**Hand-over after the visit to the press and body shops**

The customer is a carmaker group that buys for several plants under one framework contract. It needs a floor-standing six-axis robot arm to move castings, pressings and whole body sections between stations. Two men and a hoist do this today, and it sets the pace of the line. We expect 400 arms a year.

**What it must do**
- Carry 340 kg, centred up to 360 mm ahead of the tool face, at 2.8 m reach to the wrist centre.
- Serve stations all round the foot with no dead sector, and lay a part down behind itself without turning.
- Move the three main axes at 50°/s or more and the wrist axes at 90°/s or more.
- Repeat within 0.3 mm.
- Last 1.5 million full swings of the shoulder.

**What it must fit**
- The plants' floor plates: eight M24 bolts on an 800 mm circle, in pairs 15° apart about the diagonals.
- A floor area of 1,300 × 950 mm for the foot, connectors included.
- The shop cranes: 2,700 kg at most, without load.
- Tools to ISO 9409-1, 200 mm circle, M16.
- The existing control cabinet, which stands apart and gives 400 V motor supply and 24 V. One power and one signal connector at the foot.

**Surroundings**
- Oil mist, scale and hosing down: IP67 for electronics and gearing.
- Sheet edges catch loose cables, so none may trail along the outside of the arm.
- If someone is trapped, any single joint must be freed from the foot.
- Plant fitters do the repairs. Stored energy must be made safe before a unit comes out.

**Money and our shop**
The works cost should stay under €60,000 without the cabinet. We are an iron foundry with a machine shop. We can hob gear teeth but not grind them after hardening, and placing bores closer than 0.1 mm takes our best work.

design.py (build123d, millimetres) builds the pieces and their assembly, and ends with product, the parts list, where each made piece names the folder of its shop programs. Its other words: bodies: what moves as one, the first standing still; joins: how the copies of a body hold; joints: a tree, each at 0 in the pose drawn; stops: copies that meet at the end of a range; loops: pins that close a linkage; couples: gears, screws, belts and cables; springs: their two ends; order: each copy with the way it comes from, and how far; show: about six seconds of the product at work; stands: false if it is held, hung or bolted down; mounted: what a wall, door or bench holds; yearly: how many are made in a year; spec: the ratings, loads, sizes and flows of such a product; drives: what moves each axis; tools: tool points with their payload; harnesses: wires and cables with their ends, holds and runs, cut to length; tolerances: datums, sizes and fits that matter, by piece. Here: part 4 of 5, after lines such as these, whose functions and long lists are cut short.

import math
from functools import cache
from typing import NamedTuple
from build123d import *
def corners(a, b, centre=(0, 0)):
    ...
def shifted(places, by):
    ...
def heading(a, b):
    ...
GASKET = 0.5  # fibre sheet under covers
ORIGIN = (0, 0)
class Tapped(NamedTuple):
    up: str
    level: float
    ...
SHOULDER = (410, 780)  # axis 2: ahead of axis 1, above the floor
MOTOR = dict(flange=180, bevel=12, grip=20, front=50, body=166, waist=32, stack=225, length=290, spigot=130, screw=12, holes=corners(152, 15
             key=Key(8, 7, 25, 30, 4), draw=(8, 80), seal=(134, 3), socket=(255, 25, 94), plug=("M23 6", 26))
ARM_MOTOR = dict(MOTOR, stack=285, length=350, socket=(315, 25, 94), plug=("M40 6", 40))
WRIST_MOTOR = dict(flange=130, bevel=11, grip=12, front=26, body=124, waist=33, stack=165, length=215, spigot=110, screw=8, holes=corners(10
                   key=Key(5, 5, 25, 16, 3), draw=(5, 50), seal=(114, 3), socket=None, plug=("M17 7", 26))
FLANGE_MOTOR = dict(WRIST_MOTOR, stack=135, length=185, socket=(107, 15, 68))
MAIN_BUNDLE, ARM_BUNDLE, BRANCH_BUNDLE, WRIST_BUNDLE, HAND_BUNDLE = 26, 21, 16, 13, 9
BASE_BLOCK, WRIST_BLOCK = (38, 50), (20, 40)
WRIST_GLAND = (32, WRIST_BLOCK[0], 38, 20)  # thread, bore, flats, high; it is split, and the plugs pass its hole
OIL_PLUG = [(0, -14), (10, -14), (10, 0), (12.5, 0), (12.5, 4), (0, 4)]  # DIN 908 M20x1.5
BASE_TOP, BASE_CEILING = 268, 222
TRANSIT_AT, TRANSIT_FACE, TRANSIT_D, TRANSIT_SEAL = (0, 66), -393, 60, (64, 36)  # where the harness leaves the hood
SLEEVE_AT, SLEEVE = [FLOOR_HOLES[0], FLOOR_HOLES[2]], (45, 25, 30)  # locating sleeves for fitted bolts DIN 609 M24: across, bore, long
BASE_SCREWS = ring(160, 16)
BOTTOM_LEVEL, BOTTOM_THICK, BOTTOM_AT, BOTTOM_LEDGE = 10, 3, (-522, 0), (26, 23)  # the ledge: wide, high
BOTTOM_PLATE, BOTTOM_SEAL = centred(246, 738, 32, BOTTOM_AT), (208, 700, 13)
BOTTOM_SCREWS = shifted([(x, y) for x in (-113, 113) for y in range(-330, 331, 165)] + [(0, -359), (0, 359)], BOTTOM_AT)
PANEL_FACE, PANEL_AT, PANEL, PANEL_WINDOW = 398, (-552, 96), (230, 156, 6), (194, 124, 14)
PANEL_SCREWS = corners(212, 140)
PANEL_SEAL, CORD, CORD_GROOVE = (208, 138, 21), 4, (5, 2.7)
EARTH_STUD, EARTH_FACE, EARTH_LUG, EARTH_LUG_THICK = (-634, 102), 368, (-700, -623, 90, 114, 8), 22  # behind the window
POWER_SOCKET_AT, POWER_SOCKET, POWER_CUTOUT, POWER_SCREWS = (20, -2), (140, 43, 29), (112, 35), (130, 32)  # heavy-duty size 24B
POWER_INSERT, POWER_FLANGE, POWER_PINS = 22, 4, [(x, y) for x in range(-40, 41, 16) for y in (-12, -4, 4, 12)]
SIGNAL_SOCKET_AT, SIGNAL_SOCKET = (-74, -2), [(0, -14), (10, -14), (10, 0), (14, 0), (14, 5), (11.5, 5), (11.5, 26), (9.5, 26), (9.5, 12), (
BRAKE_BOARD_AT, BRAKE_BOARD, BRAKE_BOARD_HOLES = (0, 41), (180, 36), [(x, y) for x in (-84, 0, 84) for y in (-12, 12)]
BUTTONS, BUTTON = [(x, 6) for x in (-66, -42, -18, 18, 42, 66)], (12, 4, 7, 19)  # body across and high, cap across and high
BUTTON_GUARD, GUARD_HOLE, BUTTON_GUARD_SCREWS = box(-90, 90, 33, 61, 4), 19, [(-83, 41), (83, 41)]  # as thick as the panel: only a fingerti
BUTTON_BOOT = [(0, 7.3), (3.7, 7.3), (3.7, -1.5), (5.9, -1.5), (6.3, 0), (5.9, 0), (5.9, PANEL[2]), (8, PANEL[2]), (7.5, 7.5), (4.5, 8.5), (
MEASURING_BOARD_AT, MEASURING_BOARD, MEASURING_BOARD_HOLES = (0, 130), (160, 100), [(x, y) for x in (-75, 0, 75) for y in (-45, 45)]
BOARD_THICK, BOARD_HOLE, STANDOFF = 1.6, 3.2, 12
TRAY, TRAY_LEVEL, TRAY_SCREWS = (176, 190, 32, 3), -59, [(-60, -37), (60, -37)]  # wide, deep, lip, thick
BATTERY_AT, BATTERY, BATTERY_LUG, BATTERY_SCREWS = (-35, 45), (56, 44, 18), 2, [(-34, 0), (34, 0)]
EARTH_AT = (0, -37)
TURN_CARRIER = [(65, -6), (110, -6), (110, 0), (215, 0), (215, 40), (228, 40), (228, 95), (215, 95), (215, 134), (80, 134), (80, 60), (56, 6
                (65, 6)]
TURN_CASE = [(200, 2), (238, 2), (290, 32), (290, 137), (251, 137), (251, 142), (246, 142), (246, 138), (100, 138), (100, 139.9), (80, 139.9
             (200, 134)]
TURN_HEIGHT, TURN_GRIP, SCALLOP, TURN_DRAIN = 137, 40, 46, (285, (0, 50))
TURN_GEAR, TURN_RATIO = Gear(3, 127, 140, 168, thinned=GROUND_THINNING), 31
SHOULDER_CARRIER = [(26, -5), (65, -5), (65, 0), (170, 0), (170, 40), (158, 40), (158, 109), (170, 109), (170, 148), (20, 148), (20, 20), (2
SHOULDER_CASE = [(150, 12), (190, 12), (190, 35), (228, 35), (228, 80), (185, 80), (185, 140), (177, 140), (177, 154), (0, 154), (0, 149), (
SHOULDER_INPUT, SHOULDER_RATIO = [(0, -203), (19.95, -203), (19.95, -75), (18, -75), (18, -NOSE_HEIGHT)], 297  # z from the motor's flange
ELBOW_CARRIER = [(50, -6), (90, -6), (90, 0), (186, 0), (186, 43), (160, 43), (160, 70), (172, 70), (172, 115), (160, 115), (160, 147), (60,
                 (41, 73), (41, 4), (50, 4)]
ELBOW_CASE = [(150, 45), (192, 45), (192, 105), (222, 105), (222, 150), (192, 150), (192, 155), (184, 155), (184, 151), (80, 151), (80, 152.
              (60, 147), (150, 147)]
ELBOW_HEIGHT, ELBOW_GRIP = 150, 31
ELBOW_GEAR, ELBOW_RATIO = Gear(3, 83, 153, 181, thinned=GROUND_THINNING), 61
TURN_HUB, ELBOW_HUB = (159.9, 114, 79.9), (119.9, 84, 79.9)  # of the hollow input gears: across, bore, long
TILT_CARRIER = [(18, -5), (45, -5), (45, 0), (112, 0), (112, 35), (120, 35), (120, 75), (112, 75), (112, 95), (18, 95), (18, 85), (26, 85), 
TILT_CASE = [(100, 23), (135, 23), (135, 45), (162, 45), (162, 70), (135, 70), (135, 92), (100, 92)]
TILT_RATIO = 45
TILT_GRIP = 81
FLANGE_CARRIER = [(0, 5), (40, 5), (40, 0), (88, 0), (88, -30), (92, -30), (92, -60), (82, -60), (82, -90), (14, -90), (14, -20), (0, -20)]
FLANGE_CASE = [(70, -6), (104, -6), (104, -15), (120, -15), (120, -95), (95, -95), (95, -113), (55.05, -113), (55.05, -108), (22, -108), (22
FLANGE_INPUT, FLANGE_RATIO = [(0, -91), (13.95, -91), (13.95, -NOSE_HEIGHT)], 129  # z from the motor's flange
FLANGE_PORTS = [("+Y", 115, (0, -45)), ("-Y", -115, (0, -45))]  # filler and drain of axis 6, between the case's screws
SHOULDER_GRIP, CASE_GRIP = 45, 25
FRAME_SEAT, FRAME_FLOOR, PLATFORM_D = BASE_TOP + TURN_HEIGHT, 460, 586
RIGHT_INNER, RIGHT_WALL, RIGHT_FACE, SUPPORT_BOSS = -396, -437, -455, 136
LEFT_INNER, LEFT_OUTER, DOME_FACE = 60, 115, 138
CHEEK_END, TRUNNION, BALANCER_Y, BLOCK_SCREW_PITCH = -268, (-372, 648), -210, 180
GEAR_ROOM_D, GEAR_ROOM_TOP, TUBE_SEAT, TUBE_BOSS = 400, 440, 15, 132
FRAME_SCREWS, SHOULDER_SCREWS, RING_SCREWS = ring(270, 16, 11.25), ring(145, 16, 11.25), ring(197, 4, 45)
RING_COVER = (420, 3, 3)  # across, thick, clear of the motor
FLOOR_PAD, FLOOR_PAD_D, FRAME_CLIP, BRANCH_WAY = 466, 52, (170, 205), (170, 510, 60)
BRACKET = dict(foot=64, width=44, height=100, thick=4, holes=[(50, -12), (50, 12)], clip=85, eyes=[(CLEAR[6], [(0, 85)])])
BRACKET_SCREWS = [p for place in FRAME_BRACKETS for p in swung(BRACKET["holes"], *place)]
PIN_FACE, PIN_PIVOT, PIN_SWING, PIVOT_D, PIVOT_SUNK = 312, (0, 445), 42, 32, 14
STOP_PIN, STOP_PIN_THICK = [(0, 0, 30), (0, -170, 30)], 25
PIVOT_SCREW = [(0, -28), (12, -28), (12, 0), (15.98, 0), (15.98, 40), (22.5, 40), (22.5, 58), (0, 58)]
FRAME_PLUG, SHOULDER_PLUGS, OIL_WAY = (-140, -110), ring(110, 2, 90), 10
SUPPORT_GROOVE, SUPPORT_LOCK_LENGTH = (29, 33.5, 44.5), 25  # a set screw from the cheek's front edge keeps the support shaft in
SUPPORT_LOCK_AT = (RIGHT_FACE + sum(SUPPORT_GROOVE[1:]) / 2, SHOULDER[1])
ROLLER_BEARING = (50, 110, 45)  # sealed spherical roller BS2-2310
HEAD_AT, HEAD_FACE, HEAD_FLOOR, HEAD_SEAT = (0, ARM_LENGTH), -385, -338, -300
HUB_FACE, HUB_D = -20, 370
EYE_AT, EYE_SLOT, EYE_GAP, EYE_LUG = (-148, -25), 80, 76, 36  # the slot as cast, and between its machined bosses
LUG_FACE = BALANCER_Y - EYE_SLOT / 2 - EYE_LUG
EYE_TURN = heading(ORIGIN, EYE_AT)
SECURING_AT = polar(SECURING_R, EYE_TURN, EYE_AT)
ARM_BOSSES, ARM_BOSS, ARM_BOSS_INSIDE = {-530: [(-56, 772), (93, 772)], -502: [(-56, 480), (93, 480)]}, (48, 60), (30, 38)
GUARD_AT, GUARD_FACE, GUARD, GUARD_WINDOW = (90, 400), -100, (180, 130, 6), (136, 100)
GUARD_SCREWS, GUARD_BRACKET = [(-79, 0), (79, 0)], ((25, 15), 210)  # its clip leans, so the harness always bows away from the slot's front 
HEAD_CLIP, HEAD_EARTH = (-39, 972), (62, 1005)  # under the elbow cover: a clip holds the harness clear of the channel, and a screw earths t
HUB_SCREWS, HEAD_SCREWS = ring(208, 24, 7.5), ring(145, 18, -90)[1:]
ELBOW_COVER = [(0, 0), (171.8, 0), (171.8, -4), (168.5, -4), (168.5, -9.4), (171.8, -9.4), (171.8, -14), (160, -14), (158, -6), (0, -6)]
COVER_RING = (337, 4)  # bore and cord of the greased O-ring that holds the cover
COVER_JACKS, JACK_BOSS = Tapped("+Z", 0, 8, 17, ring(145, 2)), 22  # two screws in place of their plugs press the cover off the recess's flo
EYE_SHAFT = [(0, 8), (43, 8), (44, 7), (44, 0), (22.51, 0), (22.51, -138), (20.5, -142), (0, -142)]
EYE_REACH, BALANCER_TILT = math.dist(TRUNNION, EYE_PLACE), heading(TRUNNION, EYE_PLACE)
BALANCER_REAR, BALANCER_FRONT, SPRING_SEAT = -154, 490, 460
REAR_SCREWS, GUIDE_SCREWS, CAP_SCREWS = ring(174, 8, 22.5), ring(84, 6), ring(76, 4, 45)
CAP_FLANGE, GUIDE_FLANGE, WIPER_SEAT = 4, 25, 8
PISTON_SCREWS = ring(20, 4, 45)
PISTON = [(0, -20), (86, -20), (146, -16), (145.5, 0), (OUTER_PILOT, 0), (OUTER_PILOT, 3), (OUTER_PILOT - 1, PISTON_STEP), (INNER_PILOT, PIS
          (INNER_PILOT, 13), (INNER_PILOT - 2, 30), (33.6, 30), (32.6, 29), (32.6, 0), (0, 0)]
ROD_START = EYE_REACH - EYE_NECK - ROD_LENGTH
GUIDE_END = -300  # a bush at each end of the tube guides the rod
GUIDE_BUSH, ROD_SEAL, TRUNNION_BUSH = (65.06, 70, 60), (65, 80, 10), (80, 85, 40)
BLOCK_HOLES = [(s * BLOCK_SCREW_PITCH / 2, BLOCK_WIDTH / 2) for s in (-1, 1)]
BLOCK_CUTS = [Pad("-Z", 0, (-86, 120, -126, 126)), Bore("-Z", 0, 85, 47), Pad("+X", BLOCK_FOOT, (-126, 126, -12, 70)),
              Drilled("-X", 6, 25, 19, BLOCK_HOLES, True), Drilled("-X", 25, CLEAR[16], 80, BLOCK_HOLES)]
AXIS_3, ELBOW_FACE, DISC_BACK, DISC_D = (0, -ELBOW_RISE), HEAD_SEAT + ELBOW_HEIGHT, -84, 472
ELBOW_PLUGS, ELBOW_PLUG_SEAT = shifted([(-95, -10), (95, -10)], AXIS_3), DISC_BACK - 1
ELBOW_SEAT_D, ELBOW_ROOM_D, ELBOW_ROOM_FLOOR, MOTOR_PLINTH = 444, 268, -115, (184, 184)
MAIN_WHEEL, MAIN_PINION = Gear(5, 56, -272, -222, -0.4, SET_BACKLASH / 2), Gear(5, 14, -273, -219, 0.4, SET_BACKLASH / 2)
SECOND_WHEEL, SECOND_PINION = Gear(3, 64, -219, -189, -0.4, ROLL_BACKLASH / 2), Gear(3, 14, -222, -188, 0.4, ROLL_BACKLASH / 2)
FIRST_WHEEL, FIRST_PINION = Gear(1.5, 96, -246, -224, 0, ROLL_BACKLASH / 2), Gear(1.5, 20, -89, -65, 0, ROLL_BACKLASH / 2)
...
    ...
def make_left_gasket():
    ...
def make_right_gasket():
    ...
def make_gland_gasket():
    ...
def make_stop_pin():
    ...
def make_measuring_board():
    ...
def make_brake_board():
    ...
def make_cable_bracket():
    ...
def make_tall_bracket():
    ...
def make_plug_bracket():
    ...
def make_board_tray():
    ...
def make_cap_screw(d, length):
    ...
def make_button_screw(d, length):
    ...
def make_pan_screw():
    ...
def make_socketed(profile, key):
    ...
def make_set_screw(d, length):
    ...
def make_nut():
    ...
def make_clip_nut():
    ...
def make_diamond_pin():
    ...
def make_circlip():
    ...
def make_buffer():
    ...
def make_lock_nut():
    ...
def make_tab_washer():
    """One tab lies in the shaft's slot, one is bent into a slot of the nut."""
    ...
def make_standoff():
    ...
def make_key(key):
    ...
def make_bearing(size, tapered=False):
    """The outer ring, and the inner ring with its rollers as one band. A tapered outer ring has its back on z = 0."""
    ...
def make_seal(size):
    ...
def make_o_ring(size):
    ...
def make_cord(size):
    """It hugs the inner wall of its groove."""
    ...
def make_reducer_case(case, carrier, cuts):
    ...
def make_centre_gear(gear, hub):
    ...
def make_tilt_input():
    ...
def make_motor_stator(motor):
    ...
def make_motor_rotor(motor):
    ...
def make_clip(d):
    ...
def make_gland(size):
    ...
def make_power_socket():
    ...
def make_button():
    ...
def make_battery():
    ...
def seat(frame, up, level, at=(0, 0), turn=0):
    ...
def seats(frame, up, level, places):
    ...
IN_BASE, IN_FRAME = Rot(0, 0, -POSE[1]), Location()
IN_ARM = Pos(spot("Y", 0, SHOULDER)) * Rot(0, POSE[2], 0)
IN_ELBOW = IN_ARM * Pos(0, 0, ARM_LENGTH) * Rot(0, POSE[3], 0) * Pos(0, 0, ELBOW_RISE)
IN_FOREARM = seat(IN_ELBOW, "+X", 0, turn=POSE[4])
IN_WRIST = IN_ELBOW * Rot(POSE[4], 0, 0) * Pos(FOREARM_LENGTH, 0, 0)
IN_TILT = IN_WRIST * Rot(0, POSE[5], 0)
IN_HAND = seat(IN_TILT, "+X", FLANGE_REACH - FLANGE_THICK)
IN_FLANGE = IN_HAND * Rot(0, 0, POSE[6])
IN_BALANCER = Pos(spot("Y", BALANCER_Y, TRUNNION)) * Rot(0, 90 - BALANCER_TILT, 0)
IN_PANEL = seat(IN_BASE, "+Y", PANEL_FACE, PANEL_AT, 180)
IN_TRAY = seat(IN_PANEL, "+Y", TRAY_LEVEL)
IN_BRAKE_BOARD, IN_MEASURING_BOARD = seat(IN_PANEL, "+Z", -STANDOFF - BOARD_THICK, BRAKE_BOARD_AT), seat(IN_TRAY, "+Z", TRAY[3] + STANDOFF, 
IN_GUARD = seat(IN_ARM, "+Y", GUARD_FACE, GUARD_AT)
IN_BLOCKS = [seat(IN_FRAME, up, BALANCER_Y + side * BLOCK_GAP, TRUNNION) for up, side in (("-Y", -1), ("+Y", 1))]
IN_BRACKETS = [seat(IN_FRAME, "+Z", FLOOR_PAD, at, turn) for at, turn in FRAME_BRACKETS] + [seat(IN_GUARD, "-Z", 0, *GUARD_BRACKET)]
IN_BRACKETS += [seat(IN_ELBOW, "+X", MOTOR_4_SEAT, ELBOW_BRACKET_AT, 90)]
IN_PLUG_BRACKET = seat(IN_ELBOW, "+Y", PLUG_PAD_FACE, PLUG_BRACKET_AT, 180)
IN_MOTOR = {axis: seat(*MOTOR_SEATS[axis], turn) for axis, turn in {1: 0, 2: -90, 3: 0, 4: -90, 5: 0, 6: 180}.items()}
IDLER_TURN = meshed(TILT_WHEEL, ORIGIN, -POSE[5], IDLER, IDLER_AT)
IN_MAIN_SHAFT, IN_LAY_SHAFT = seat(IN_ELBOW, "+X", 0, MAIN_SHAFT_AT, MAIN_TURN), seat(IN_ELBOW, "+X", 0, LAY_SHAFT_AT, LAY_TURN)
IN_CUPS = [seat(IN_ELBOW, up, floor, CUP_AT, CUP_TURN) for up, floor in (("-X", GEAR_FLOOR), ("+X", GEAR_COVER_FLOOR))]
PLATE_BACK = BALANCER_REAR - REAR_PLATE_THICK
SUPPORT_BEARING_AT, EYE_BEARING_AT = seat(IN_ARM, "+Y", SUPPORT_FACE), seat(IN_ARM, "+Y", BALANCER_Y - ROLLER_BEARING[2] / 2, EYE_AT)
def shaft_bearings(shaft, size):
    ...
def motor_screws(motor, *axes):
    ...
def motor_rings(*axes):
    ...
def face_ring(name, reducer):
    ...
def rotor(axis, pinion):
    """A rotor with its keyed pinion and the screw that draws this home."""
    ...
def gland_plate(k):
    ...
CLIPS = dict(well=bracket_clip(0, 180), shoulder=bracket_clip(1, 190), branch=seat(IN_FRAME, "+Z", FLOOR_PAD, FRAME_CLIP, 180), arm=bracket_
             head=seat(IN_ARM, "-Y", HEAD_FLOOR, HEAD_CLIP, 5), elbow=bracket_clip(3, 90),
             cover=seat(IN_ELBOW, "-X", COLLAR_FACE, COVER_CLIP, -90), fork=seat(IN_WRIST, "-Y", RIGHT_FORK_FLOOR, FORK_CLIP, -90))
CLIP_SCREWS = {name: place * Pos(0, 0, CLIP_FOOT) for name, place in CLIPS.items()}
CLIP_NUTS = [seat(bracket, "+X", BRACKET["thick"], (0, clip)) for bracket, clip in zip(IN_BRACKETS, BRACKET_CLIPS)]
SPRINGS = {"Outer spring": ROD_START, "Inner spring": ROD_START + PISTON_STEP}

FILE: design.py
PLACES = {  # body: {piece: the places of its copies}
    "base": {
        "Base": [IN_BASE], "Locating sleeve": seats(IN_BASE, "+Z", 0, SLEEVE_AT),
        "Bottom plate": [seat(IN_BASE, "+Z", BOTTOM_LEVEL - BOTTOM_THICK)], "Bottom screw": seats(IN_BASE, "-Z", BOTTOM_LEVEL - BOTTOM_THICK, BOTTOM_SCREWS),
        "Reducer 1 carrier": [seat(IN_BASE, "+Z", BASE_TOP)], "Base screw": seats(IN_BASE, "-Z", BASE_CEILING, BASE_SCREWS),
        "Tube seal": [seat(IN_BASE, "+Z", BASE_TOP + TURN_CARRIER[0][1])],
        "Connector panel": [IN_PANEL], "Panel screw": seats(IN_PANEL, "+Z", PANEL[2], PANEL_SCREWS),
        "Power socket": [seat(IN_PANEL, "+Z", PANEL[2], POWER_SOCKET_AT)],
        "Socket screw": seats(IN_PANEL, "+Z", PANEL[2] + POWER_FLANGE, corners(*POWER_SCREWS, POWER_SOCKET_AT)),
        "Signal socket": [seat(IN_PANEL, "+Z", PANEL[2], SIGNAL_SOCKET_AT)],
        "Button guard": [seat(IN_PANEL, "+Z", PANEL[2])], "Button guard screw": seats(IN_PANEL, "+Z", 2 * PANEL[2], BUTTON_GUARD_SCREWS),
        "Board tray": [IN_TRAY], "Tray screw": seats(IN_PANEL, "-Z", -TRAY[3], TRAY_SCREWS),
        "Earth screw": [seat(IN_PANEL, "-Z", -TRAY[3], EARTH_AT), seat(IN_BASE, "+Y", EARTH_FACE, EARTH_STUD)],
        "Brake board": [IN_BRAKE_BOARD], "Release button": seats(IN_BRAKE_BOARD, "+Z", BOARD_THICK, BUTTONS), "Measuring board": [IN_MEASURING_BOARD],
        "Standoff": seats(IN_BRAKE_BOARD, "-Z", BOARD_THICK + STANDOFF, BRAKE_BOARD_HOLES) + seats(IN_MEASURING_BOARD, "+Z", -STANDOFF, MEASURING_BOARD_HOLES),
        "Board screw": seats(IN_BRAKE_BOARD, "-Z", 0, BRAKE_BOARD_HOLES) + seats(IN_MEASURING_BOARD, "+Z", BOARD_THICK, MEASURING_BOARD_HOLES),
        "Battery": [seat(IN_TRAY, "+Z", TRAY[3], BATTERY_AT)],
        "Battery screw": seats(IN_TRAY, "+Z", TRAY[3] + BATTERY_LUG, shifted(BATTERY_SCREWS, BATTERY_AT)),
        "Bottom seal": [seat(IN_BASE, "-Z", BOTTOM_LEVEL + CORD_GROOVE[1] / 2, BOTTOM_AT)], "Panel seal": [seat(IN_PANEL, "+Z", -CORD_GROOVE[1] / 2)],
        "Button boot": seats(IN_PANEL, "+Z", 0, shifted(BUTTONS, BRAKE_BOARD_AT)), "Harness grommet": [seat(IN_BASE, "+X", TRANSIT_FACE, TRANSIT_AT)],
        "Base potting": [seat(IN_BASE, "+X", TRANSIT_FACE + (TRANSIT_SEAL[1] - BASE_BLOCK[1]) / 2, TRANSIT_AT)]},
    "frame": {
        "Frame": [IN_FRAME], "Reducer 1 case": [seat(IN_FRAME, "+Z", BASE_TOP)], "Frame screw": seats(IN_FRAME, "-Z", FRAME_SEAT - TURN_GRIP, FRAME_SCREWS),
        "Cable tube": [seat(IN_FRAME, "-Z", GEAR_ROOM_TOP + TUBE_SEAT)],
        "Oil plug": [seat(IN_FRAME, "+Z", FLOOR_PAD, FRAME_PLUG), seat(Pos(0, 0, BASE_TOP), "+Y", *TURN_DRAIN),
                     *seats(IN_FRAME, "+Y", LEFT_OUTER, shifted(SHOULDER_PLUGS, SHOULDER))],
        "Motor stator": [IN_MOTOR[1]], "Arm motor stator": [IN_MOTOR[2]], "Motor screw": motor_screws(MOTOR, 1, 2), "Motor O-ring": motor_rings(1, 2),
        **face_ring("Turn", seat(IN_FRAME, "+Z", BASE_TOP)), **face_ring("Shoulder", seat(IN_FRAME, "-Y", LEFT_INNER, SHOULDER)),
        "Reducer 2 carrier": [seat(IN_FRAME, "-Y", LEFT_INNER, SHOULDER)],
        "Shoulder screw": seats(IN_FRAME, "+Y", LEFT_OUTER, shifted(SHOULDER_SCREWS, SHOULDER)),
        "Ring cover": [seat(IN_FRAME, "+Y", DOME_FACE, SHOULDER)],
        "Ring screw": seats(IN_FRAME, "+Y", DOME_FACE + RING_COVER[1], shifted(RING_SCREWS, SHOULDER)),
        "Support shaft": [seat(IN_FRAME, "+Y", RIGHT_FACE, SHOULDER)], "Roller bearing inner ring": [SUPPORT_BEARING_AT],
        "Puller plug": [seat(IN_FRAME, "-Y", RIGHT_FACE, SHOULDER)],
        "Support set screw": [seat(IN_FRAME, "+X", SHOULDER[0] + SUPPORT_GROOVE[0] + SUPPORT_LOCK_LENGTH, SUPPORT_LOCK_AT)],
        "Trunnion block": IN_BLOCKS, "Trunnion bush": [block * Pos(0, 0, 2) for block in IN_BLOCKS],
        "Block screw": [place for block in IN_BLOCKS for place in seats(block, "-X", BLOCK_CUTS[-1].level, BLOCK_HOLES)],
        "Pivot screw": [seat(IN_FRAME, "+Y", PIN_FACE - PIVOT_SUNK, PIN_PIVOT)],
        "Tall bracket": IN_BRACKETS[:1], "Cable bracket": IN_BRACKETS[1:2],
        "Bracket screw, thread lock": seats(IN_FRAME, "+Z", FLOOR_PAD + BRACKET["thick"], BRACKET_SCREWS),
        "Main cable clip": [CLIPS["well"]], "Arm cable clip": [CLIPS["shoulder"]], "Branch cable clip": [CLIPS["branch"]],
        "Clip screw": [CLIP_SCREWS[name] for name in ("well", "shoulder", "branch")], "Clip nut": CLIP_NUTS[:2]},
    "stop pin": {"Stop pin": [seat(IN_FRAME, "-Y", PIN_FACE + STOP_PIN_THICK + 0.5, PIN_PIVOT)]},
    "input 1": {"Reducer 1 input gear": [seat(IN_FRAME, "+Z", BASE_TOP)]},
    "rotor 1": rotor(1, "Motor pinion"),
    "rotor 2": rotor(2, "Reducer 2 input shaft"),
    "lower arm": {
        "Lower arm": [IN_ARM], "Reducer 2 case": [seat(IN_ARM, "-Y", LEFT_INNER)], "Hub screw": seats(IN_ARM, "+Y", HUB_FACE + SHOULDER_GRIP, HUB_SCREWS),
        "Roller bearing outer ring": [SUPPORT_BEARING_AT], "Roller bearing inner ring": [EYE_BEARING_AT],
        "Eye shaft": [seat(IN_ARM, "-Y", LUG_FACE, EYE_AT, EYE_TURN)],
        "Securing screw": [seat(IN_ARM, "-Y", LUG_FACE - EYE_SHAFT[0][1], SECURING_AT)],
        "Eye spacer": [seat(IN_ARM, up, BALANCER_Y + side * ROLLER_BEARING[2] / 2, EYE_AT) for up, side in (("-Y", -1), ("+Y", 1))],
        "Stop buffer": [IN_ARM * plane.location for plane in buffer_seats()],
        "Boss screw": [place for y, at in ARM_BOSSES.items() for place in seats(IN_ARM, "-Y", y, at)],
        "Reducer 3 carrier": [seat(IN_ARM, "+Y", HEAD_SEAT, HEAD_AT, 180)], "Head screw": seats(IN_ARM, "-Y", HEAD_FLOOR, shifted(HEAD_SCREWS, HEAD_AT)),
        "Elbow seal": [seat(IN_ARM, "+Y", HEAD_SEAT + ELBOW_CARRIER[0][1], HEAD_AT)],
        "Elbow cover": [seat(IN_ARM, "-Y", HEAD_FACE, HEAD_AT)], "Jacking plug": seats(IN_ARM, "-Y", HEAD_FACE, shifted(COVER_JACKS.at, HEAD_AT)),
        "Cover O-ring": [seat(IN_ARM, "-Y", HEAD_FACE - (ELBOW_COVER[3][1] + ELBOW_COVER[4][1]) / 2, HEAD_AT)],
        "Cable guard": [IN_GUARD], "Guard screw, thread lock": seats(IN_GUARD, "+Z", GUARD[2], GUARD_SCREWS), "Cable bracket": IN_BRACKETS[2:3],
        "Arm cable clip": [CLIPS["arm"], CLIPS["head"]], "Earth screw": [seat(IN_ARM, "-Y", HEAD_FLOOR, HEAD_EARTH)],
        "Short screw, thread lock": seats(IN_BRACKETS[2], "+Z", BRACKET["thick"], BRACKET["holes"]), "Clip screw": [CLIP_SCREWS["arm"], CLIP_SCREWS["head"]],
        "Clip nut": CLIP_NUTS[2:3]},
    "balancer": {
        "Balancer housing": [IN_BALANCER], "Rear plate": [seat(IN_BALANCER, "-Z", BALANCER_REAR)],
        "Plate screw": seats(IN_BALANCER, "-Z", PLATE_BACK, REAR_SCREWS),
        "Balancer cap": [seat(IN_BALANCER, "-Z", PLATE_BACK)], "Cap screw": seats(IN_BALANCER, "-Z", PLATE_BACK - CAP_FLANGE, CAP_SCREWS),
        "Guide tube": [seat(IN_BALANCER, "+Z", BALANCER_FRONT)], "Guide screw": seats(IN_BALANCER, "+Z", BALANCER_FRONT + GUIDE_FLANGE, GUIDE_SCREWS),
        "Guide bush": [seat(IN_BALANCER, "+Z", BALANCER_FRONT + WIPER_SEAT - GUIDE_BUSH[2]),
                       seat(IN_BALANCER, "-Z", BALANCER_FRONT + GUIDE_END + GUIDE_BUSH[2])],
        "Rod seal": [seat(IN_BALANCER, "+Z", BALANCER_FRONT + WIPER_SEAT)],
        **{name: [seat(IN_BALANCER, "+Z", level)] for name, level in SPRINGS.items()}},

    "rod": {
        "Piston rod": [seat(IN_BALANCER, "+Z", ROD_START)], "Piston": [seat(IN_BALANCER, "+Z", ROD_START)],
        "Piston screw": seats(IN_BALANCER, "-Z", ROD_START + PISTON[0][1], PISTON_SCREWS),
        "Rod eye": [seat(IN_BALANCER, "+Y", 0, (0, EYE_REACH), 90)], "Roller bearing outer ring": [EYE_BEARING_AT]},
    "elbow": {
        "Elbow housing": [IN_ELBOW], "Reducer 3 case": [seat(IN_ELBOW, "+Y", HEAD_SEAT, AXIS_3)],
        "Elbow screw": seats(IN_ELBOW, "-Y", ELBOW_FACE - ELBOW_GRIP, shifted(ELBOW_SCREWS, AXIS_3)),
        "Elbow tube": [seat(IN_ELBOW, "-Y", ELBOW_ROOM_FLOOR + TUBE_SEAT, AXIS_3)], **face_ring("Elbow", seat(IN_ELBOW, "+Y", HEAD_SEAT, AXIS_3)),
        "Arm motor stator": [IN_MOTOR[3]], "Motor stator": [IN_MOTOR[4]], "Motor screw": motor_screws(MOTOR, 3, 4), "Motor O-ring": motor_rings(3, 4),
        "Rear bearing outer ring": [seat(IN_ELBOW, "-X", REAR_BEARING_AT)], "Front bearing outer ring": [seat(IN_ELBOW, "+X", FRONT_BEARING_AT)],
        "Front seal": [seat(IN_ELBOW, "-X", NOSE_FACE - 1)], "Tube seal": [seat(IN_ELBOW, "+X", NUT_ROOM_FLOOR - TUBE_SEAL[2])],
        "Main shaft bearing outer ring": shaft_bearings(IN_MAIN_SHAFT, MAIN_SHAFT_BEARING),
        "Lay shaft bearing outer ring": shaft_bearings(IN_LAY_SHAFT, LAY_SHAFT_BEARING),
        "Gear cover": [IN_ELBOW], "Gear gasket": [seat(IN_ELBOW, "+X", GEAR_FACE - GASKET)],
        "Gear cover screw": seats(IN_ELBOW, "-X", GEAR_SCREW_SEAT, GEAR_SCREWS),
        "Oil plug": seats(IN_ELBOW, "-X", GEAR_PLUG_SEAT, GEAR_PLUGS) + seats(IN_ELBOW, "+Y", ELBOW_PLUG_SEAT, ELBOW_PLUGS),
        "Eccentric cup": IN_CUPS, "Cup plug": [seat(cup, "-Z", -CUP_BOSS[1]) for cup in IN_CUPS],
        "Cup set screw": seats(IN_ELBOW, "-Z", CUP_AT[1] - ECCENTRIC_CUP[2][0] - CUP_LOCK[2], FRONT_CUP_LOCK.at + REAR_CUP_LOCK.at),
        "Cover dowel": seats(IN_ELBOW, "-X", GEAR_FACE + DOWEL_DEPTH, GEAR_DOWELS[:1]),
        "Diamond pin": [seat(IN_ELBOW, "-X", GEAR_FACE + DOWEL_DEPTH, GEAR_DOWELS[1], heading(*GEAR_DOWELS))],
        "Main shim": [seat(IN_CUPS[1], "-Z", -CUP_LENGTH)],
        "Lay shim": [seat(IN_LAY_SHAFT, "-Z", GEAR_COVER_FLOOR - LAY_SHAFT_BEARING[2])],
        **gland_plate(0), "Rear cap": [IN_ELBOW], "Rear cap screw": seats(IN_ELBOW, "-X", COLLAR_FACE - 8, REAR_CAP_SCREWS),
        "Tall bracket": IN_BRACKETS[3:], "Plug bracket": [IN_PLUG_BRACKET],
        "Bracket screw, thread lock": [*seats(IN_BRACKETS[3], "+Z", BRACKET["thick"], BRACKET["holes"]),
                                       *seats(IN_PLUG_BRACKET, "+Z", PLUG_BRACKET["thick"], PLUG_BRACKET["holes"])],
        "Arm cable clip": [CLIPS["elbow"]], "Wrist cable clip": [CLIPS["cover"]], "Clip screw": [CLIP_SCREWS["elbow"], CLIP_SCREWS["cover"]],
        "Clip nut": CLIP_NUTS[3:]},
    "input 3": {"Reducer 3 input gear": [seat(IN_ELBOW, "+Y", HEAD_SEAT, AXIS_3)]},
    "rotor 3": rotor(3, "Motor pinion"),
    "rotor 4": rotor(4, "Forearm pinion"),
    "lay shaft": {"Lay shaft": [IN_LAY_SHAFT], "First gear": [IN_LAY_SHAFT], "Small key": [seat(IN_LAY_SHAFT, "+Z", middle(FIRST_WHEEL))],
                  "Lay shaft bearing inner ring": shaft_bearings(IN_LAY_SHAFT, LAY_SHAFT_BEARING)},
    "main shaft": {"Main shaft": [IN_MAIN_SHAFT], "Second gear": [IN_MAIN_SHAFT], "Second key": [seat(IN_MAIN_SHAFT, "+Z", middle(SECOND_WHEEL))],
                   "Main shaft bearing inner ring": shaft_bearings(IN_MAIN_SHAFT, MAIN_SHAFT_BEARING)},
    "forearm": {
        "Forearm": [IN_FOREARM], "Rear bearing inner ring": [seat(IN_ELBOW, "-X", REAR_BEARING_AT)],
        "Front bearing inner ring": [seat(IN_ELBOW, "+X", FRONT_BEARING_AT)],
        "Gear spacer": [seat(IN_FOREARM, "+Z", MAIN_WHEEL.z1)], "Main gear": [IN_FOREARM],
        "Main key": [seat(IN_FOREARM, "+Z", middle(MAIN_WHEEL), turn=360 * k / MAIN_KEY.count) for k in range(MAIN_KEY.count)],
        "Preload shim": [seat(IN_FOREARM, "+Z", REAR_BEARING_AT)], "Tab washer": [seat(IN_FOREARM, "-Z", MAIN_WHEEL.z0)],
        "Lock nut": [seat(IN_FOREARM, "-Z", MAIN_WHEEL.z0 - TAB_WASHER[2])],
        "Extender": [seat(IN_FOREARM, "+Z", FOREARM_END)], "Extender screw": seats(IN_FOREARM, "+Z", FOREARM_END + JOINT_FLANGE, JOINT_SCREWS),
        "Extender nut": [seat(IN_FOREARM, "-Z", FOREARM_END - JOINT_FLANGE, at, heading(ORIGIN, at) + 30) for at in JOINT_SCREWS],
        "Wrist fork": [IN_WRIST], "Wrist screw": seats(IN_WRIST, "-X", FORK_ROOT - JOINT_FLANGE, JOINT_SCREWS),
        **gland_plate(1), "Left gasket": [seat(IN_WRIST, "-Y", LEFT_FORK_SPAN[1])], "Right gasket": [seat(IN_WRIST, "-Y", RIGHT_FORK_SPAN[1] + GASKET)],
        "Wrist motor stator": [IN_MOTOR[5]], "Wrist motor screw": motor_screws(WRIST_MOTOR, 5), "Wrist motor O-ring": motor_rings(5),
        "Reducer 5 case": [seat(IN_WRIST, "+Y", TILT_SEAT)], "Drum screw": seats(IN_WRIST, "+Y", DRUM_SEAT + CASE_GRIP, DRUM_SCREWS),
        **face_ring("Drum", seat(IN_WRIST, "+Y", TILT_SEAT)),
        "Idler pin": [seat(IN_WRIST, "+Y", GEAR_LEVEL, IDLER_AT)], "Idler screw": [seat(IN_WRIST, "+Y", GEAR_LEVEL + IDLER_PIN_CUTS[1].level, IDLER_AT)],
        "Idler bearing inner ring": [seat(IN_WRIST, "+Y", GEAR_LEVEL, IDLER_AT)],
        "Bearing stub": [seat(IN_WRIST, "-Y", RIGHT_FORK_FLOOR)], "Stub screw": seats(IN_WRIST, "-Y", RIGHT_FORK_FLOOR - STUB_FLANGE, STUB_SCREWS),
        "Stub bearing inner ring": [seat(IN_WRIST, "+Y", STUB_FACE + STUB_BEARING_SUNK)],
        "Damper": seats(IN_WRIST, "+X", FORK_DAMPER_SEAT, FORK_DAMPERS), "Damper screw": seats(IN_WRIST, "+X", FORK_DAMPER_SEAT + DAMPER[-1][1], FORK_DAMPERS),
        "Left cover": [IN_WRIST], "Left cover screw": seats(IN_WRIST, "+Y", LEFT_FORK_SPAN[1] + COVER_GRIP, LEFT_SCREWS),
        "Oil plug": seats(IN_WRIST, "+Y", PLUG_SEAT, LEFT_PLUGS),
        "Right cover": [IN_WRIST], "Right cover screw": seats(IN_WRIST, "-Y", RIGHT_FORK_SPAN[1] - COVER_GRIP, RIGHT_SCREWS),
        "Hand cable clip": [CLIPS["fork"]],
        "Clip screw": [CLIP_SCREWS["fork"]]},
    "rotor 5": rotor(5, "Tilt pinion"),
    "idler": {"Idler gear": [seat(IN_WRIST, "+Y", GEAR_LEVEL, IDLER_AT, IDLER_TURN)], "Idler bearing outer ring": [seat(IN_WRIST, "+Y", GEAR_LEVEL, IDLER_AT)],
              "Idler circlip": [seat(IN_WRIST, "-Y", GEAR_LEVEL, IDLER_AT)]},
    "input 5": {"Reducer 5 input shaft": [seat(IN_TILT, "+Y", TILT_SEAT)], "Tilt gear": [seat(IN_TILT, "+Y", GEAR_LEVEL)],
                "Small key": [seat(IN_TILT, "+Y", GEAR_LEVEL + middle(TILT_WHEEL))]},
    "tilt": {
        "Tilt housing": [IN_TILT], "Reducer 5 carrier": [seat(IN_TILT, "+Y", TILT_SEAT)],
        "Tilt screw": seats(IN_TILT, "+Y", TILT_SEAT + TILT_GRIP, TILT_SCREWS),
        "Stub bearing outer ring": [seat(IN_WRIST, "+Y", STUB_FACE + STUB_BEARING_SUNK)], "Reducer 6 case": [IN_HAND],
        "Stub seal": [seat(IN_WRIST, "-Y", STUB_FACE + STUB_SEAL[2])], **face_ring("Tilt", seat(IN_TILT, "+Y", TILT_SEAT)), **face_ring("Hand", IN_HAND),
        "Hand screw": seats(IN_TILT, "+X", TILT_FACE + CASE_GRIP, HAND_SCREWS), "Oil plug": [seat(IN_HAND, *port) for port in FLANGE_PORTS],
        "Flange motor stator": [IN_MOTOR[6]], "Wrist motor screw": motor_screws(FLANGE_MOTOR, 6), "Wrist motor O-ring": motor_rings(6)},
    "rotor 6": rotor(6, "Reducer 6 input shaft"),
    "flange": {"Reducer 6 carrier": [IN_FLANGE], "Tool flange": [IN_FLANGE], "Flange screw": seats(IN_FLANGE, "+Z", TOOL_FLANGE_CUTS[1].level, FLANGE_SCREWS)},
}
AT, BODIES = {}, {}
for body, pieces in PLACES.items():
    for name, places in pieces.items():
        for place in places:
            AT.setdefault(name, []).append(place)
            BODIES.setdefault(body, []).append(f"{name}-{len(AT[name])}")


def copies(name, piece):
    return [place * piece for place in AT[name]]


if __name__ == "__main__":
    assembly = Compound(children=[
        *copies("Base", make_base()),  # Base
        *copies("Frame", make_frame()),  # Frame
        *copies("Lower arm", make_lower_arm()),  # Lower arm
        *copies("Balancer housing", make_balancer_housing()),  # Balancer housing
        *copies("Trunnion block", make_trunnion_block()),  # Trunnion block
        *copies("Elbow housing", make_elbow_housing()),  # Elbow housing
        *copies("Forearm", make_forearm()),  # Forearm
        *copies("Extender", make_extender()),  # Extender
        *copies("Wrist fork", make_wrist_fork()),  # Wrist fork
        *copies("Tilt housing", make_tilt_housing()),  # Tilt housing
        *copies("Guide tube", make_guide_tube()),  # Guide tube
        *copies("Rod eye", make_rod_eye()),  # Rod eye
        *copies("Piston", make_piston()),  # Piston
        *copies("Elbow cover", make_elbow_cover()),  # Elbow cover
        *copies("Gear cover", make_gear_cover()),  # Gear cover
        *copies("Rear cap", make_rear_cap()),  # Rear cap
        *copies("Left cover", make_left_cover()),  # Left cover
        *copies("Right cover", make_right_cover()),  # Right cover
        *copies("Balancer cap", make_balancer_cap()),  # Balancer cap
        *copies("Ring cover", make_ring_cover()),  # Ring cover
        *copies("Cable guard", make_cable_guard()),  # Cable guard
        *copies("Rear plate", make_rear_plate()),  # Rear plate
        *copies("Bottom plate", make_bottom_plate()),  # Bottom plate
        *copies("Connector panel", make_connector_panel()),  # Connector panel
        *copies("Button guard", make_button_guard()),  # Button guard
        *copies("Board tray", make_board_tray()),  # Board tray
        *copies("Cable bracket", make_cable_bracket()),  # Cable bracket
        *copies("Tall bracket", make_tall_bracket()),  # Tall bracket
        *copies("Plug bracket", make_plug_bracket()),  # Plug bracket
        *copies("Gland plate", make_gland_plate()),  # Gland plate
        *copies("Stop pin", make_stop_pin()),  # Stop pin
        *copies("Gear gasket", make_gear_gasket()),  # Gear gasket
        *copies("Left gasket", make_left_gasket()),  # Left gasket
        *copies("Right gasket", make_right_gasket()),  # Right gasket
        *copies("Gland gasket", make_gland_gasket()),  # Gland gasket
        *copies("Motor pinion", make_motor_pinion()),  # Motor pinion
        *copies("Forearm pinion", make_forearm_pinion()),  # Forearm pinion
        *copies("Tilt pinion", make_tilt_pinion()),  # Tilt pinion
        *copies("Main shaft", make_main_shaft()),  # Main shaft
        *copies("Lay shaft", make_lay_shaft()),  # Lay shaft
        *copies("Main gear", make_main_gear()),  # Main gear
        *copies("Second gear", make_second_gear()),  # Second gear
        *copies("First gear", make_first_gear()),  # First gear
        *copies("Tilt gear", make_tilt_gear()),  # Tilt gear
        *copies("Idler gear", make_idler_gear()),  # Idler gear
        *copies("Cable tube", make_cable_tube()),  # Cable tube
        *copies("Elbow tube", make_elbow_tube()),  # Elbow tube
        *copies("Eccentric cup", make_eccentric_cup()),  # Eccentric cup
        *copies("Locating sleeve", make_locating_sleeve()),  # Locating sleeve
        *copies("Eye spacer", make_eye_spacer()),  # Eye spacer
        *copies("Gear spacer", make_gear_spacer()),  # Gear spacer
        *copies("Idler pin", make_idler_pin()),  # Idler pin
        *copies("Bearing stub", make_bearing_stub()),  # Bearing stub
        *copies("Support shaft", make_support_shaft()),  # Support shaft
        *copies("Eye shaft", make_eye_shaft()),  # Eye shaft
        *copies("Piston rod", make_piston_rod()),  # Piston rod
        *copies("Tool flange", make_tool_flange()),  # Tool flange
        *copies("Outer spring", make_outer_spring()),  # Outer spring
        *copies("Inner spring", make_inner_spring()),  # Inner spring
        *copies("Measuring board", make_measuring_board()),  # Measuring board
        *copies("Brake board", make_brake_board()),  # Brake board
        *copies("Reducer 1 case", make_reducer_case(TURN_CASE, TURN_CARRIER, CASE_HOLES[1])),  # Reducer 1 case
        *copies("Reducer 1 carrier", make_round(TURN_CARRIER, CARRIER_HOLES[1])),  # Reducer 1 carrier
        *copies("Reducer 1 input gear", make_centre_gear(TURN_GEAR, TURN_HUB)),  # Reducer 1 input gear
        *copies("Reducer 2 case", make_reducer_case(SHOULDER_CASE, SHOULDER_CARRIER, CASE_HOLES[2])),  # Reducer 2 case
        *copies("Reducer 2 carrier", make_round(SHOULDER_CARRIER, CARRIER_HOLES[2])),  # Reducer 2 carrier
        *copies("Reducer 2 input shaft", make_shanked(SHOULDER_INPUT + shank(MOTOR), MOTOR)),  # Reducer 2 input shaft
        *copies("Reducer 3 case", make_reducer_case(ELBOW_CASE, ELBOW_CARRIER, CASE_HOLES[3])),  # Reducer 3 case
        *copies("Reducer 3 carrier", make_round(ELBOW_CARRIER, CARRIER_HOLES[3])),  # Reducer 3 carrier
        *copies("Reducer 3 input gear", make_centre_gear(ELBOW_GEAR, ELBOW_HUB)),  # Reducer 3 input gear
        *copies("Reducer 5 case", make_reducer_case(TILT_CASE, TILT_CARRIER, CASE_HOLES[5])),  # Reducer 5 case
        *copies("Reducer 5 carrier", make_round(TILT_CARRIER, CARRIER_HOLES[5])),  # Reducer 5 carrier
        *copies("Reducer 5 input shaft", make_tilt_input()),  # Reducer 5 input shaft
        *copies("Reducer 6 case", make_reducer_case(FLANGE_CASE, FLANGE_CARRIER, CASE_HOLES[6])),  # Reducer 6 case
        *copies("Reducer 6 carrier", make_round(FLANGE_CARRIER, CARRIER_HOLES[6])),  # Reducer 6 carrier
        *copies("Reducer 6 input shaft", make_shanked(FLANGE_INPUT + shank(FLANGE_MOTOR), FLANGE_MOTOR)),  # Reducer 6 input shaft
        *copies("Motor stator", make_motor_stator(MOTOR)),  # Motor stator
        *copies("Motor rotor", make_motor_rotor(MOTOR)),  # Motor rotor
        *copies("Arm motor stator", make_motor_stator(ARM_MOTOR)),  # Arm motor stator
        *copies("Arm motor rotor", make_motor_rotor(ARM_MOTOR)),  # Arm motor rotor
        *copies("Wrist motor stator", make_motor_stator(WRIST_MOTOR)),  # Wrist motor stator
        *copies("Wrist motor rotor", make_motor_rotor(WRIST_MOTOR)),  # Wrist motor rotor
        *copies("Flange motor stator", make_motor_stator(FLANGE_MOTOR)),  # Flange motor stator
        *copies("Flange motor rotor", make_motor_rotor(FLANGE_MOTOR)),  # Flange motor rotor
        *copies("Roller bearing outer ring", make_bearing(ROLLER_BEARING)[0]),  # Roller bearing outer ring
        *copies("Roller bearing inner ring", make_bearing(ROLLER_BEARING)[1]),  # Roller bearing inner ring
        *copies("Rear bearing outer ring", make_bearing(REAR_BEARING, True)[0]),  # Rear bearing outer ring
        *copies("Rear bearing inner ring", make_bearing(REAR_BEARING, True)[1]),  # Rear bearing inner ring
        *copies("Front bearing outer ring", make_bearing(FRONT_BEARING, True)[0]),  # Front bearing outer ring
        *copies("Front bearing inner ring", make_bearing(FRONT_BEARING, True)[1]),  # Front bearing inner ring
        *copies("Main shaft bearing outer ring", make_bearing(MAIN_SHAFT_BEARING, True)[0]),  # Main shaft bearing outer ring
        *copies("Main shaft bearing inner ring", make_bearing(MAIN_SHAFT_BEARING, True)[1]),  # Main shaft bearing inner ring
        *copies("Lay shaft bearing outer ring", make_bearing(LAY_SHAFT_BEARING, True)[0]),  # Lay shaft bearing outer ring
        *copies("Lay shaft bearing inner ring", make_bearing(LAY_SHAFT_BEARING, True)[1]),  # Lay shaft bearing inner ring
        *copies("Idler bearing outer ring", make_bearing(IDLER_BEARING)[0]),  # Idler bearing outer ring
        *copies("Idler bearing inner ring", make_bearing(IDLER_BEARING)[1]),  # Idler bearing inner ring
        *copies("Stub bearing outer ring", make_bearing(STUB_BEARING)[0]),  # Stub bearing outer ring
        *copies("Stub bearing inner ring", make_bearing(STUB_BEARING)[1]),  # Stub bearing inner ring
        *copies("Tube seal", make_seal(TUBE_SEAL)),  # Tube seal
        *copies("Elbow seal", make_seal(ELBOW_SEAL)),  # Elbow seal
        *copies("Front seal", make_seal(FRONT_SEAL)),  # Front seal
        *copies("Stub seal", make_seal(STUB_SEAL)),  # Stub seal
        *copies("Rod seal", make_seal(ROD_SEAL)),  # Rod seal
        *copies("Cover O-ring", make_o_ring(COVER_RING)),  # Cover O-ring
        *copies("Motor O-ring", make_o_ring(MOTOR["seal"])),  # Motor O-ring
        *copies("Wrist motor O-ring", make_o_ring(WRIST_MOTOR["seal"])),  # Wrist motor O-ring
        *copies("Turn O-ring", make_o_ring((FACE_RINGS["Turn"][2], RING_CORD))),  # Turn O-ring
        *copies("Shoulder O-ring", make_o_ring((FACE_RINGS["Shoulder"][2], RING_CORD))),  # Shoulder O-ring
        *copies("Elbow O-ring", make_o_ring((FACE_RINGS["Elbow"][2], RING_CORD))),  # Elbow O-ring
        *copies("Drum O-ring", make_o_ring((FACE_RINGS["Drum"][2], RING_CORD))),  # Drum O-ring
        *copies("Tilt O-ring", make_o_ring((FACE_RINGS["Tilt"][2], RING_CORD))),  # Tilt O-ring
        *copies("Hand O-ring", make_o_ring((FACE_RINGS["Hand"][2], RING_CORD))),  # Hand O-ring
        *copies("Panel seal", make_cord(PANEL_SEAL)),  # Panel seal
        *copies("Bottom seal", make_cord(BOTTOM_SEAL)),  # Bottom seal
        *copies("Button boot", make_round(BUTTON_BOOT)),  # Button boot
        *copies("Harness grommet", make_round(sleeve(BASE_BLOCK[0], *TRANSIT_SEAL))),  # Harness grommet
        *copies("Base potting", make_round(sleeve(0, *BASE_BLOCK))),  # Base potting
        *copies("Wrist potting", make_round(sleeve(0, *WRIST_BLOCK))),  # Wrist potting
        *copies("Main shim", make_round(sleeve(*MAIN_SHIM))),  # Main shim
        *copies("Lay shim", make_round(sleeve(*LAY_SHIM))),  # Lay shim
        *copies("Preload shim", make_round(sleeve(*PRELOAD_SHIM))),  # Preload shim
        *copies("Idler circlip", make_circlip()),  # Idler circlip
        *copies("Pinion key", make_key(MOTOR["key"])),  # Pinion key
        *copies("Wrist pinion key", make_key(WRIST_MOTOR["key"])),  # Wrist pinion key
        *copies("Diamond pin", make_diamond_pin()),  # Diamond pin
        *copies("Clip nut", make_clip_nut()),  # Clip nut
        *copies("Guide bush", make_round(sleeve(*GUIDE_BUSH))),  # Guide bush
        *copies("Trunnion bush", make_round(sleeve(*TRUNNION_BUSH))),  # Trunnion bush
        *copies("Damper", make_round(DAMPER)),  # Damper
        *copies("Stop buffer", make_buffer()),  # Stop buffer
        *copies("Lock nut", make_lock_nut()),  # Lock nut
        *copies("Tab washer", make_tab_washer()),  # Tab washer
        *copies("Main key", make_key(MAIN_KEY)),  # Main key
        *copies("Second key", make_key(SECOND_KEY)),  # Second key
        *copies("Small key", make_key(SMALL_KEY)),  # Small key
        *copies("Oil plug", make_socketed(OIL_PLUG, 10)),  # Oil plug
        *copies("Cup plug", make_socketed(OIL_PLUG, 10)),  # Cup plug
        *copies("Pivot screw", make_socketed(PIVOT_SCREW, 14)),  # Pivot screw
        *copies("Cover dowel", make_round(COVER_DOWEL)),  # Cover dowel
        *copies("Power socket", make_power_socket()),  # Power socket
        *copies("Signal socket", make_round(SIGNAL_SOCKET)),  # Signal socket
        *copies("Release button", make_button()),  # Release button
        *copies("Battery", make_battery()),  # Battery
        *copies("Standoff", make_standoff()),  # Standoff
        *copies("Wrist gland", make_gland(WRIST_GLAND)),  # Wrist gland
        *copies("Main cable clip", make_clip(MAIN_BUNDLE)),  # Main cable clip
        *copies("Arm cable clip", make_clip(ARM_BUNDLE)),  # Arm cable clip
        *copies("Branch cable clip", make_clip(BRANCH_BUNDLE)),  # Branch cable clip
        *copies("Wrist cable clip", make_clip(WRIST_BUNDLE)),  # Wrist cable clip
        *copies("Hand cable clip", make_clip(HAND_BUNDLE)),  # Hand cable clip
        *copies("Base screw", make_cap_screw(20, 70)),  # Base screw
        *copies("Frame screw", make_cap_screw(20, 70)),  # Frame screw
        *copies("Shoulder screw", make_cap_screw(20, 80)),  # Shoulder screw
        *copies("Hub screw", make_cap_screw(16, 70)),  # Hub screw
        *copies("Head screw", make_cap_screw(16, 60)),  # Head screw
        *copies("Block screw", make_cap_screw(16, 100)),  # Block screw
        *copies("Motor screw", make_cap_screw(12, 35)),  # Motor screw
        *copies("Pinion screw", make_cap_screw(8, 80)),  # Pinion screw
        *copies("Wrist pinion screw", make_cap_screw(5, 50)),  # Wrist pinion screw
        *copies("Idler screw", make_cap_screw(8, 40)),  # Idler screw
        *copies("Plate screw", make_cap_screw(12, 40)),  # Plate screw
        *copies("Piston screw", make_cap_screw(12, 40)),  # Piston screw
        *copies("Wrist screw", make_cap_screw(12, 40)),  # Wrist screw
        *copies("Elbow screw", make_cap_screw(12, 50)),  # Elbow screw
        *copies("Extender screw", make_cap_screw(12, 60)),  # Extender screw
        *copies("Tilt screw", make_cap_screw(12, 100)),  # Tilt screw
        *copies("Damper screw", make_cap_screw(10, 25)),  # Damper screw
        *copies("Guide screw", make_cap_screw(10, 40)),  # Guide screw
        *copies("Drum screw", make_cap_screw(10, 40)),  # Drum screw
        *copies("Hand screw", make_cap_screw(10, 40)),  # Hand screw
        *copies("Flange screw", make_cap_screw(10, 40)),  # Flange screw
        *copies("Securing screw", make_cap_screw(8, 25)),  # Securing screw
        *copies("Gear cover screw", make_cap_screw(8, 25)),  # Gear cover screw
        *copies("Wrist motor screw", make_cap_screw(8, 25)),  # Wrist motor screw
        *copies("Stub screw", make_cap_screw(8, 25)),  # Stub screw
        *copies("Bottom screw", make_cap_screw(6, 16)),  # Bottom screw
        *copies("Panel screw", make_cap_screw(6, 16)),  # Panel screw
        *copies("Ring screw", make_cap_screw(6, 16)),  # Ring screw
        *copies("Bracket screw, thread lock", make_cap_screw(6, 16)),  # Bracket screw, thread lock
        *copies("Clip screw", make_cap_screw(6, 16)),  # Clip screw
        *copies("Cap screw", make_cap_screw(6, 16)),  # Cap screw
        *copies("Rear cap screw", make_cap_screw(6, 16)),  # Rear cap screw
        *copies("Left cover screw", make_cap_screw(6, 16)),  # Left cover screw
        *copies("Right cover screw", make_cap_screw(6, 16)),  # Right cover screw
        *copies("Socket screw", make_cap_screw(4, 10)),  # Socket screw
        *copies("Button guard screw", make_cap_screw(4, 12)),  # Button guard screw
        *copies("Board screw", make_cap_screw(3, 6)),  # Board screw
        *copies("Battery screw", make_cap_screw(3, 6)),  # Battery screw
        *copies("Boss screw", make_button_screw(10, 16)),  # Boss screw
        *copies("Short screw, thread lock", make_button_screw(6, 10)),  # Short screw, thread lock
        *copies("Tray screw", make_button_screw(6, 10)),  # Tray screw
        *copies("Earth screw", make_button_screw(6, 10)),  # Earth screw
        *copies("Gland plate screw", make_button_screw(5, 12)),  # Gland plate screw
        *copies("Guard screw, thread lock", make_pan_screw()),  # Guard screw, thread lock
        *copies("Cup set screw", make_set_screw(8, CUP_LOCK[2])),  # Cup set screw
        *copies("Support set screw", make_set_screw(10, SUPPORT_LOCK_LENGTH)),  # Support set screw
        *copies("Puller plug", make_set_screw(20, 20)),  # Puller plug

        *copies("Jacking plug", make_set_screw(8, 12)),  # Jacking plug
        *copies("Extender nut", make_nut()),  # Extender nut
    ])


# ---- The product
def point(frame, *place):
    return [round(v, 3) for v in (frame * Pos(*place or (0, 0, 0))).position]


def toward(frame, up="+Z", length=1):
    return [round(v * length, 6) for v in (frame * Pos(way(up))).position - frame.position]


def made(material, finish, *names):
    return {name: {"folder": name.lower().replace(" ", "_"), "material": material, "finish": finish} for name in names}


def standard(bought, *names):
    return {name: {"bought": bought, **({"finish": ORANGE} if name in PAINTED_OVER else {})} for name in names}


def unit(bought, grams, finish="steel", material="steel", threads=()):
    return {"bought": bought, "grams": grams, "finish": finish, "material": material, "threads": list(threads)}


def clip(d):
    return unit(f"P-clip {d} mm, rubber-lined steel, M6", 10 + d / 2, "zinc steel")


def thread(male, d, pitch, first, last, at=ORIGIN, axis="Z"):
    return {"male": male, "d": d, "pitch": pitch, "from": list(spot(axis, first, at)), "to": list(spot(axis, last, at))}


def tapped(cuts):
    return [thread(False, c.d, c.pitch, c.level, c.level + (c.depth if c.up[0] == "-" else -c.depth), at, c.up) for c in cuts if isinstance(c, Tapped)
            for at in c.at]


ORANGE = "#d4601a paint"
# Cap screws are of class 12.9. All screws and the piston rod are set with thread lock, which also seals holes that go through;
PAINTED_OVER = [f"{name} screw" for name in ("Frame", "Plate", "Cap", "Elbow", "Extender", "Wrist", "Left cover", "Right cover")]
PAINTED_OVER += ["Extender nut", "Puller plug", "Jacking plug"]
IRON, CAST_ALUMINIUM, SHEET, BAR = "ductile iron", "aluminium A356", "mild steel S235", "steel C45"
GEAR_STEEL, TOUGH_STEEL = "case-hardening steel 16MnCr5", "alloy steel 42CrMo4"
REDUCERS = {axis: f"{kind} reducer with main bearings and seals, {ratio} to 1, {torque} N m at {rpm} rpm" for axis, (kind, ratio, torque, rpm) in {
    1: ("hollow cycloidal", TURN_RATIO, 7000, 15), 2: ("cycloidal", SHOULDER_RATIO, 12000, 10), 3: ("hollow cycloidal", ELBOW_RATIO, 10500, 10),
    5: ("cycloidal", TILT_RATIO, 3100, 15), 6: ("cycloidal", FLANGE_RATIO, 1600, 15)}.items()}
SERVOS = [f"AC servo motor 400 V {power} kW at 3000 rpm, {torque} N m, peak {peak} N m, with resolver, thermistor and 24 V spring brake {brake} N m"
          for power, torque, peak, brake in ((11.3, 36, 100, 70), (15, 48, 130, 70), (5.7, 18, 50, 25), (3.8, 12, 35, 16))]
PIECES = {
    **made(IRON, ORANGE, "Base", "Frame", "Lower arm", "Balancer housing", "Trunnion block", "Elbow housing", "Forearm", "Extender", "Wrist fork",
           "Tilt housing", "Guide tube", "Rod eye"),
    **made(IRON, "cast iron", "Piston"),
    **made(CAST_ALUMINIUM, ORANGE, "Elbow cover", "Gear cover", "Rear cap", "Left cover", "Right cover"),
    **made("aluminium 6061-T6", ORANGE, "Balancer cap"),
    **made(SHEET, ORANGE, "Ring cover", "Cable guard"),
    **made("structural steel S355", ORANGE, "Rear plate"),
    **made(SHEET, "zinc steel", "Bottom plate", "Connector panel", "Button guard", "Board tray", "Cable bracket", "Tall bracket", "Plug bracket",
           "Gland plate"),
    **made("structural steel S355", "zinc steel", "Stop pin"),
    **made(GEAR_STEEL, "steel", "Motor pinion", "Forearm pinion", "Tilt pinion", "Main shaft", "Lay shaft", "Main gear", "Second gear", "First gear",
           "Tilt gear", "Idler gear"),
    **made(BAR, "steel", "Cable tube", "Elbow tube", "Eccentric cup"),
    **made("card", "card", "Gear gasket", "Left gasket", "Right gasket", "Gland gasket"),
    **made(BAR, "blackened steel", "Locating sleeve", "Eye spacer", "Gear spacer", "Idler pin", "Bearing stub"),
    **made(TOUGH_STEEL, ORANGE, "Support shaft"),
    **made(TOUGH_STEEL, "blackened steel", "Eye shaft", "Tool flange"),
    **made(TOUGH_STEEL, "chrome", "Piston rod"),
    **made("spring steel", "black paint", "Outer spring", "Inner spring"),
    **made("FR4", "green plastic", "Measuring board", "Brake board"),
    "Reducer 1 case": unit(REDUCERS[1], 72000, ORANGE, threads=tapped(CASE_HOLES[1])),
    "Reducer 1 carrier": unit(REDUCERS[1], 78000, ORANGE, threads=tapped(CARRIER_HOLES[1])),
    "Reducer 1 input gear": unit(REDUCERS[1], 10000),
    "Reducer 2 case": unit(REDUCERS[2], 46000, ORANGE, threads=tapped(CASE_HOLES[2])),
    "Reducer 2 carrier": unit(REDUCERS[2], 84500, ORANGE, threads=tapped(CARRIER_HOLES[2])),
    "Reducer 2 input shaft": unit(REDUCERS[2], 1500),
    "Reducer 3 case": unit(REDUCERS[3], 32000, ORANGE, threads=tapped(CASE_HOLES[3])),
    "Reducer 3 carrier": unit(REDUCERS[3], 68000, ORANGE, threads=tapped(CARRIER_HOLES[3])),
    "Reducer 3 input gear": unit(REDUCERS[3], 6000),
    "Reducer 5 case": unit(REDUCERS[5], 11500, ORANGE, threads=tapped(CASE_HOLES[5])),
    "Reducer 5 carrier": unit(REDUCERS[5], 22000, ORANGE, threads=tapped(CARRIER_HOLES[5])),
    "Reducer 5 input shaft": unit(REDUCERS[5], 800),
    "Reducer 6 case": unit(REDUCERS[6], 12000, ORANGE, threads=tapped(CASE_HOLES[6])),
    "Reducer 6 carrier": unit(REDUCERS[6], 11000, ORANGE, threads=tapped(CARRIER_HOLES[6])),
    "Reducer 6 input shaft": unit(REDUCERS[6], 400),
    "Motor stator": unit(SERVOS[0], 20000, ORANGE),
    "Motor rotor": unit(SERVOS[0], 7000, threads=tapped([draw_thread(MOTOR)])),
    "Arm motor stator": unit(SERVOS[1], 26000, ORANGE),
    "Arm motor rotor": unit(SERVOS[1], 9500, threads=tapped([draw_thread(ARM_MOTOR)])),
    "Wrist motor stator": unit(SERVOS[2], 9500, ORANGE),
    "Wrist motor rotor": unit(SERVOS[2], 3500, threads=tapped([draw_thread(WRIST_MOTOR)])),
    "Flange motor stator": unit(SERVOS[3], 7500, ORANGE),
    "Flange motor rotor": unit(SERVOS[3], 2700, threads=tapped([draw_thread(FLANGE_MOTOR)])),
    "Roller bearing outer ring": unit("sealed spherical roller bearing BS2-2310, 50 x 110 x 45, 228 kN", 900, material="bearing steel 100Cr6"),
    "Roller bearing inner ring": unit("sealed spherical roller bearing BS2-2310, 50 x 110 x 45, 228 kN", 1200, material="bearing steel 100Cr6"),
    "Rear bearing outer ring": unit("taper roller bearing 32928, 140 x 190 x 32, 205 kN", 900, material="bearing steel 100Cr6"),
    "Rear bearing inner ring": unit("taper roller bearing 32928, 140 x 190 x 32, 205 kN", 1600, material="bearing steel 100Cr6"),
    "Front bearing outer ring": unit("taper roller bearing 32932, 160 x 220 x 38, 295 kN", 1500, material="bearing steel 100Cr6"),
    "Front bearing inner ring": unit("taper roller bearing 32932, 160 x 220 x 38, 295 kN", 2700, material="bearing steel 100Cr6"),
    "Main shaft bearing outer ring": unit("main shaft taper bearing 30 x 62 x 17.25, 40 kN", 80, material="bearing steel 100Cr6"),
    "Main shaft bearing inner ring": unit("main shaft taper bearing 30 x 62 x 17.25, 40 kN", 150, material="bearing steel 100Cr6"),
    "Lay shaft bearing outer ring": unit("lay shaft taper bearing 20 x 47 x 15.25, 27 kN", 45, material="bearing steel 100Cr6"),
    "Lay shaft bearing inner ring": unit("lay shaft taper bearing 20 x 47 x 15.25, 27 kN", 80, material="bearing steel 100Cr6"),
    "Idler bearing outer ring": unit("double row ball bearing 3205, 25 x 52 x 20.6", 90, material="bearing steel 100Cr6"),
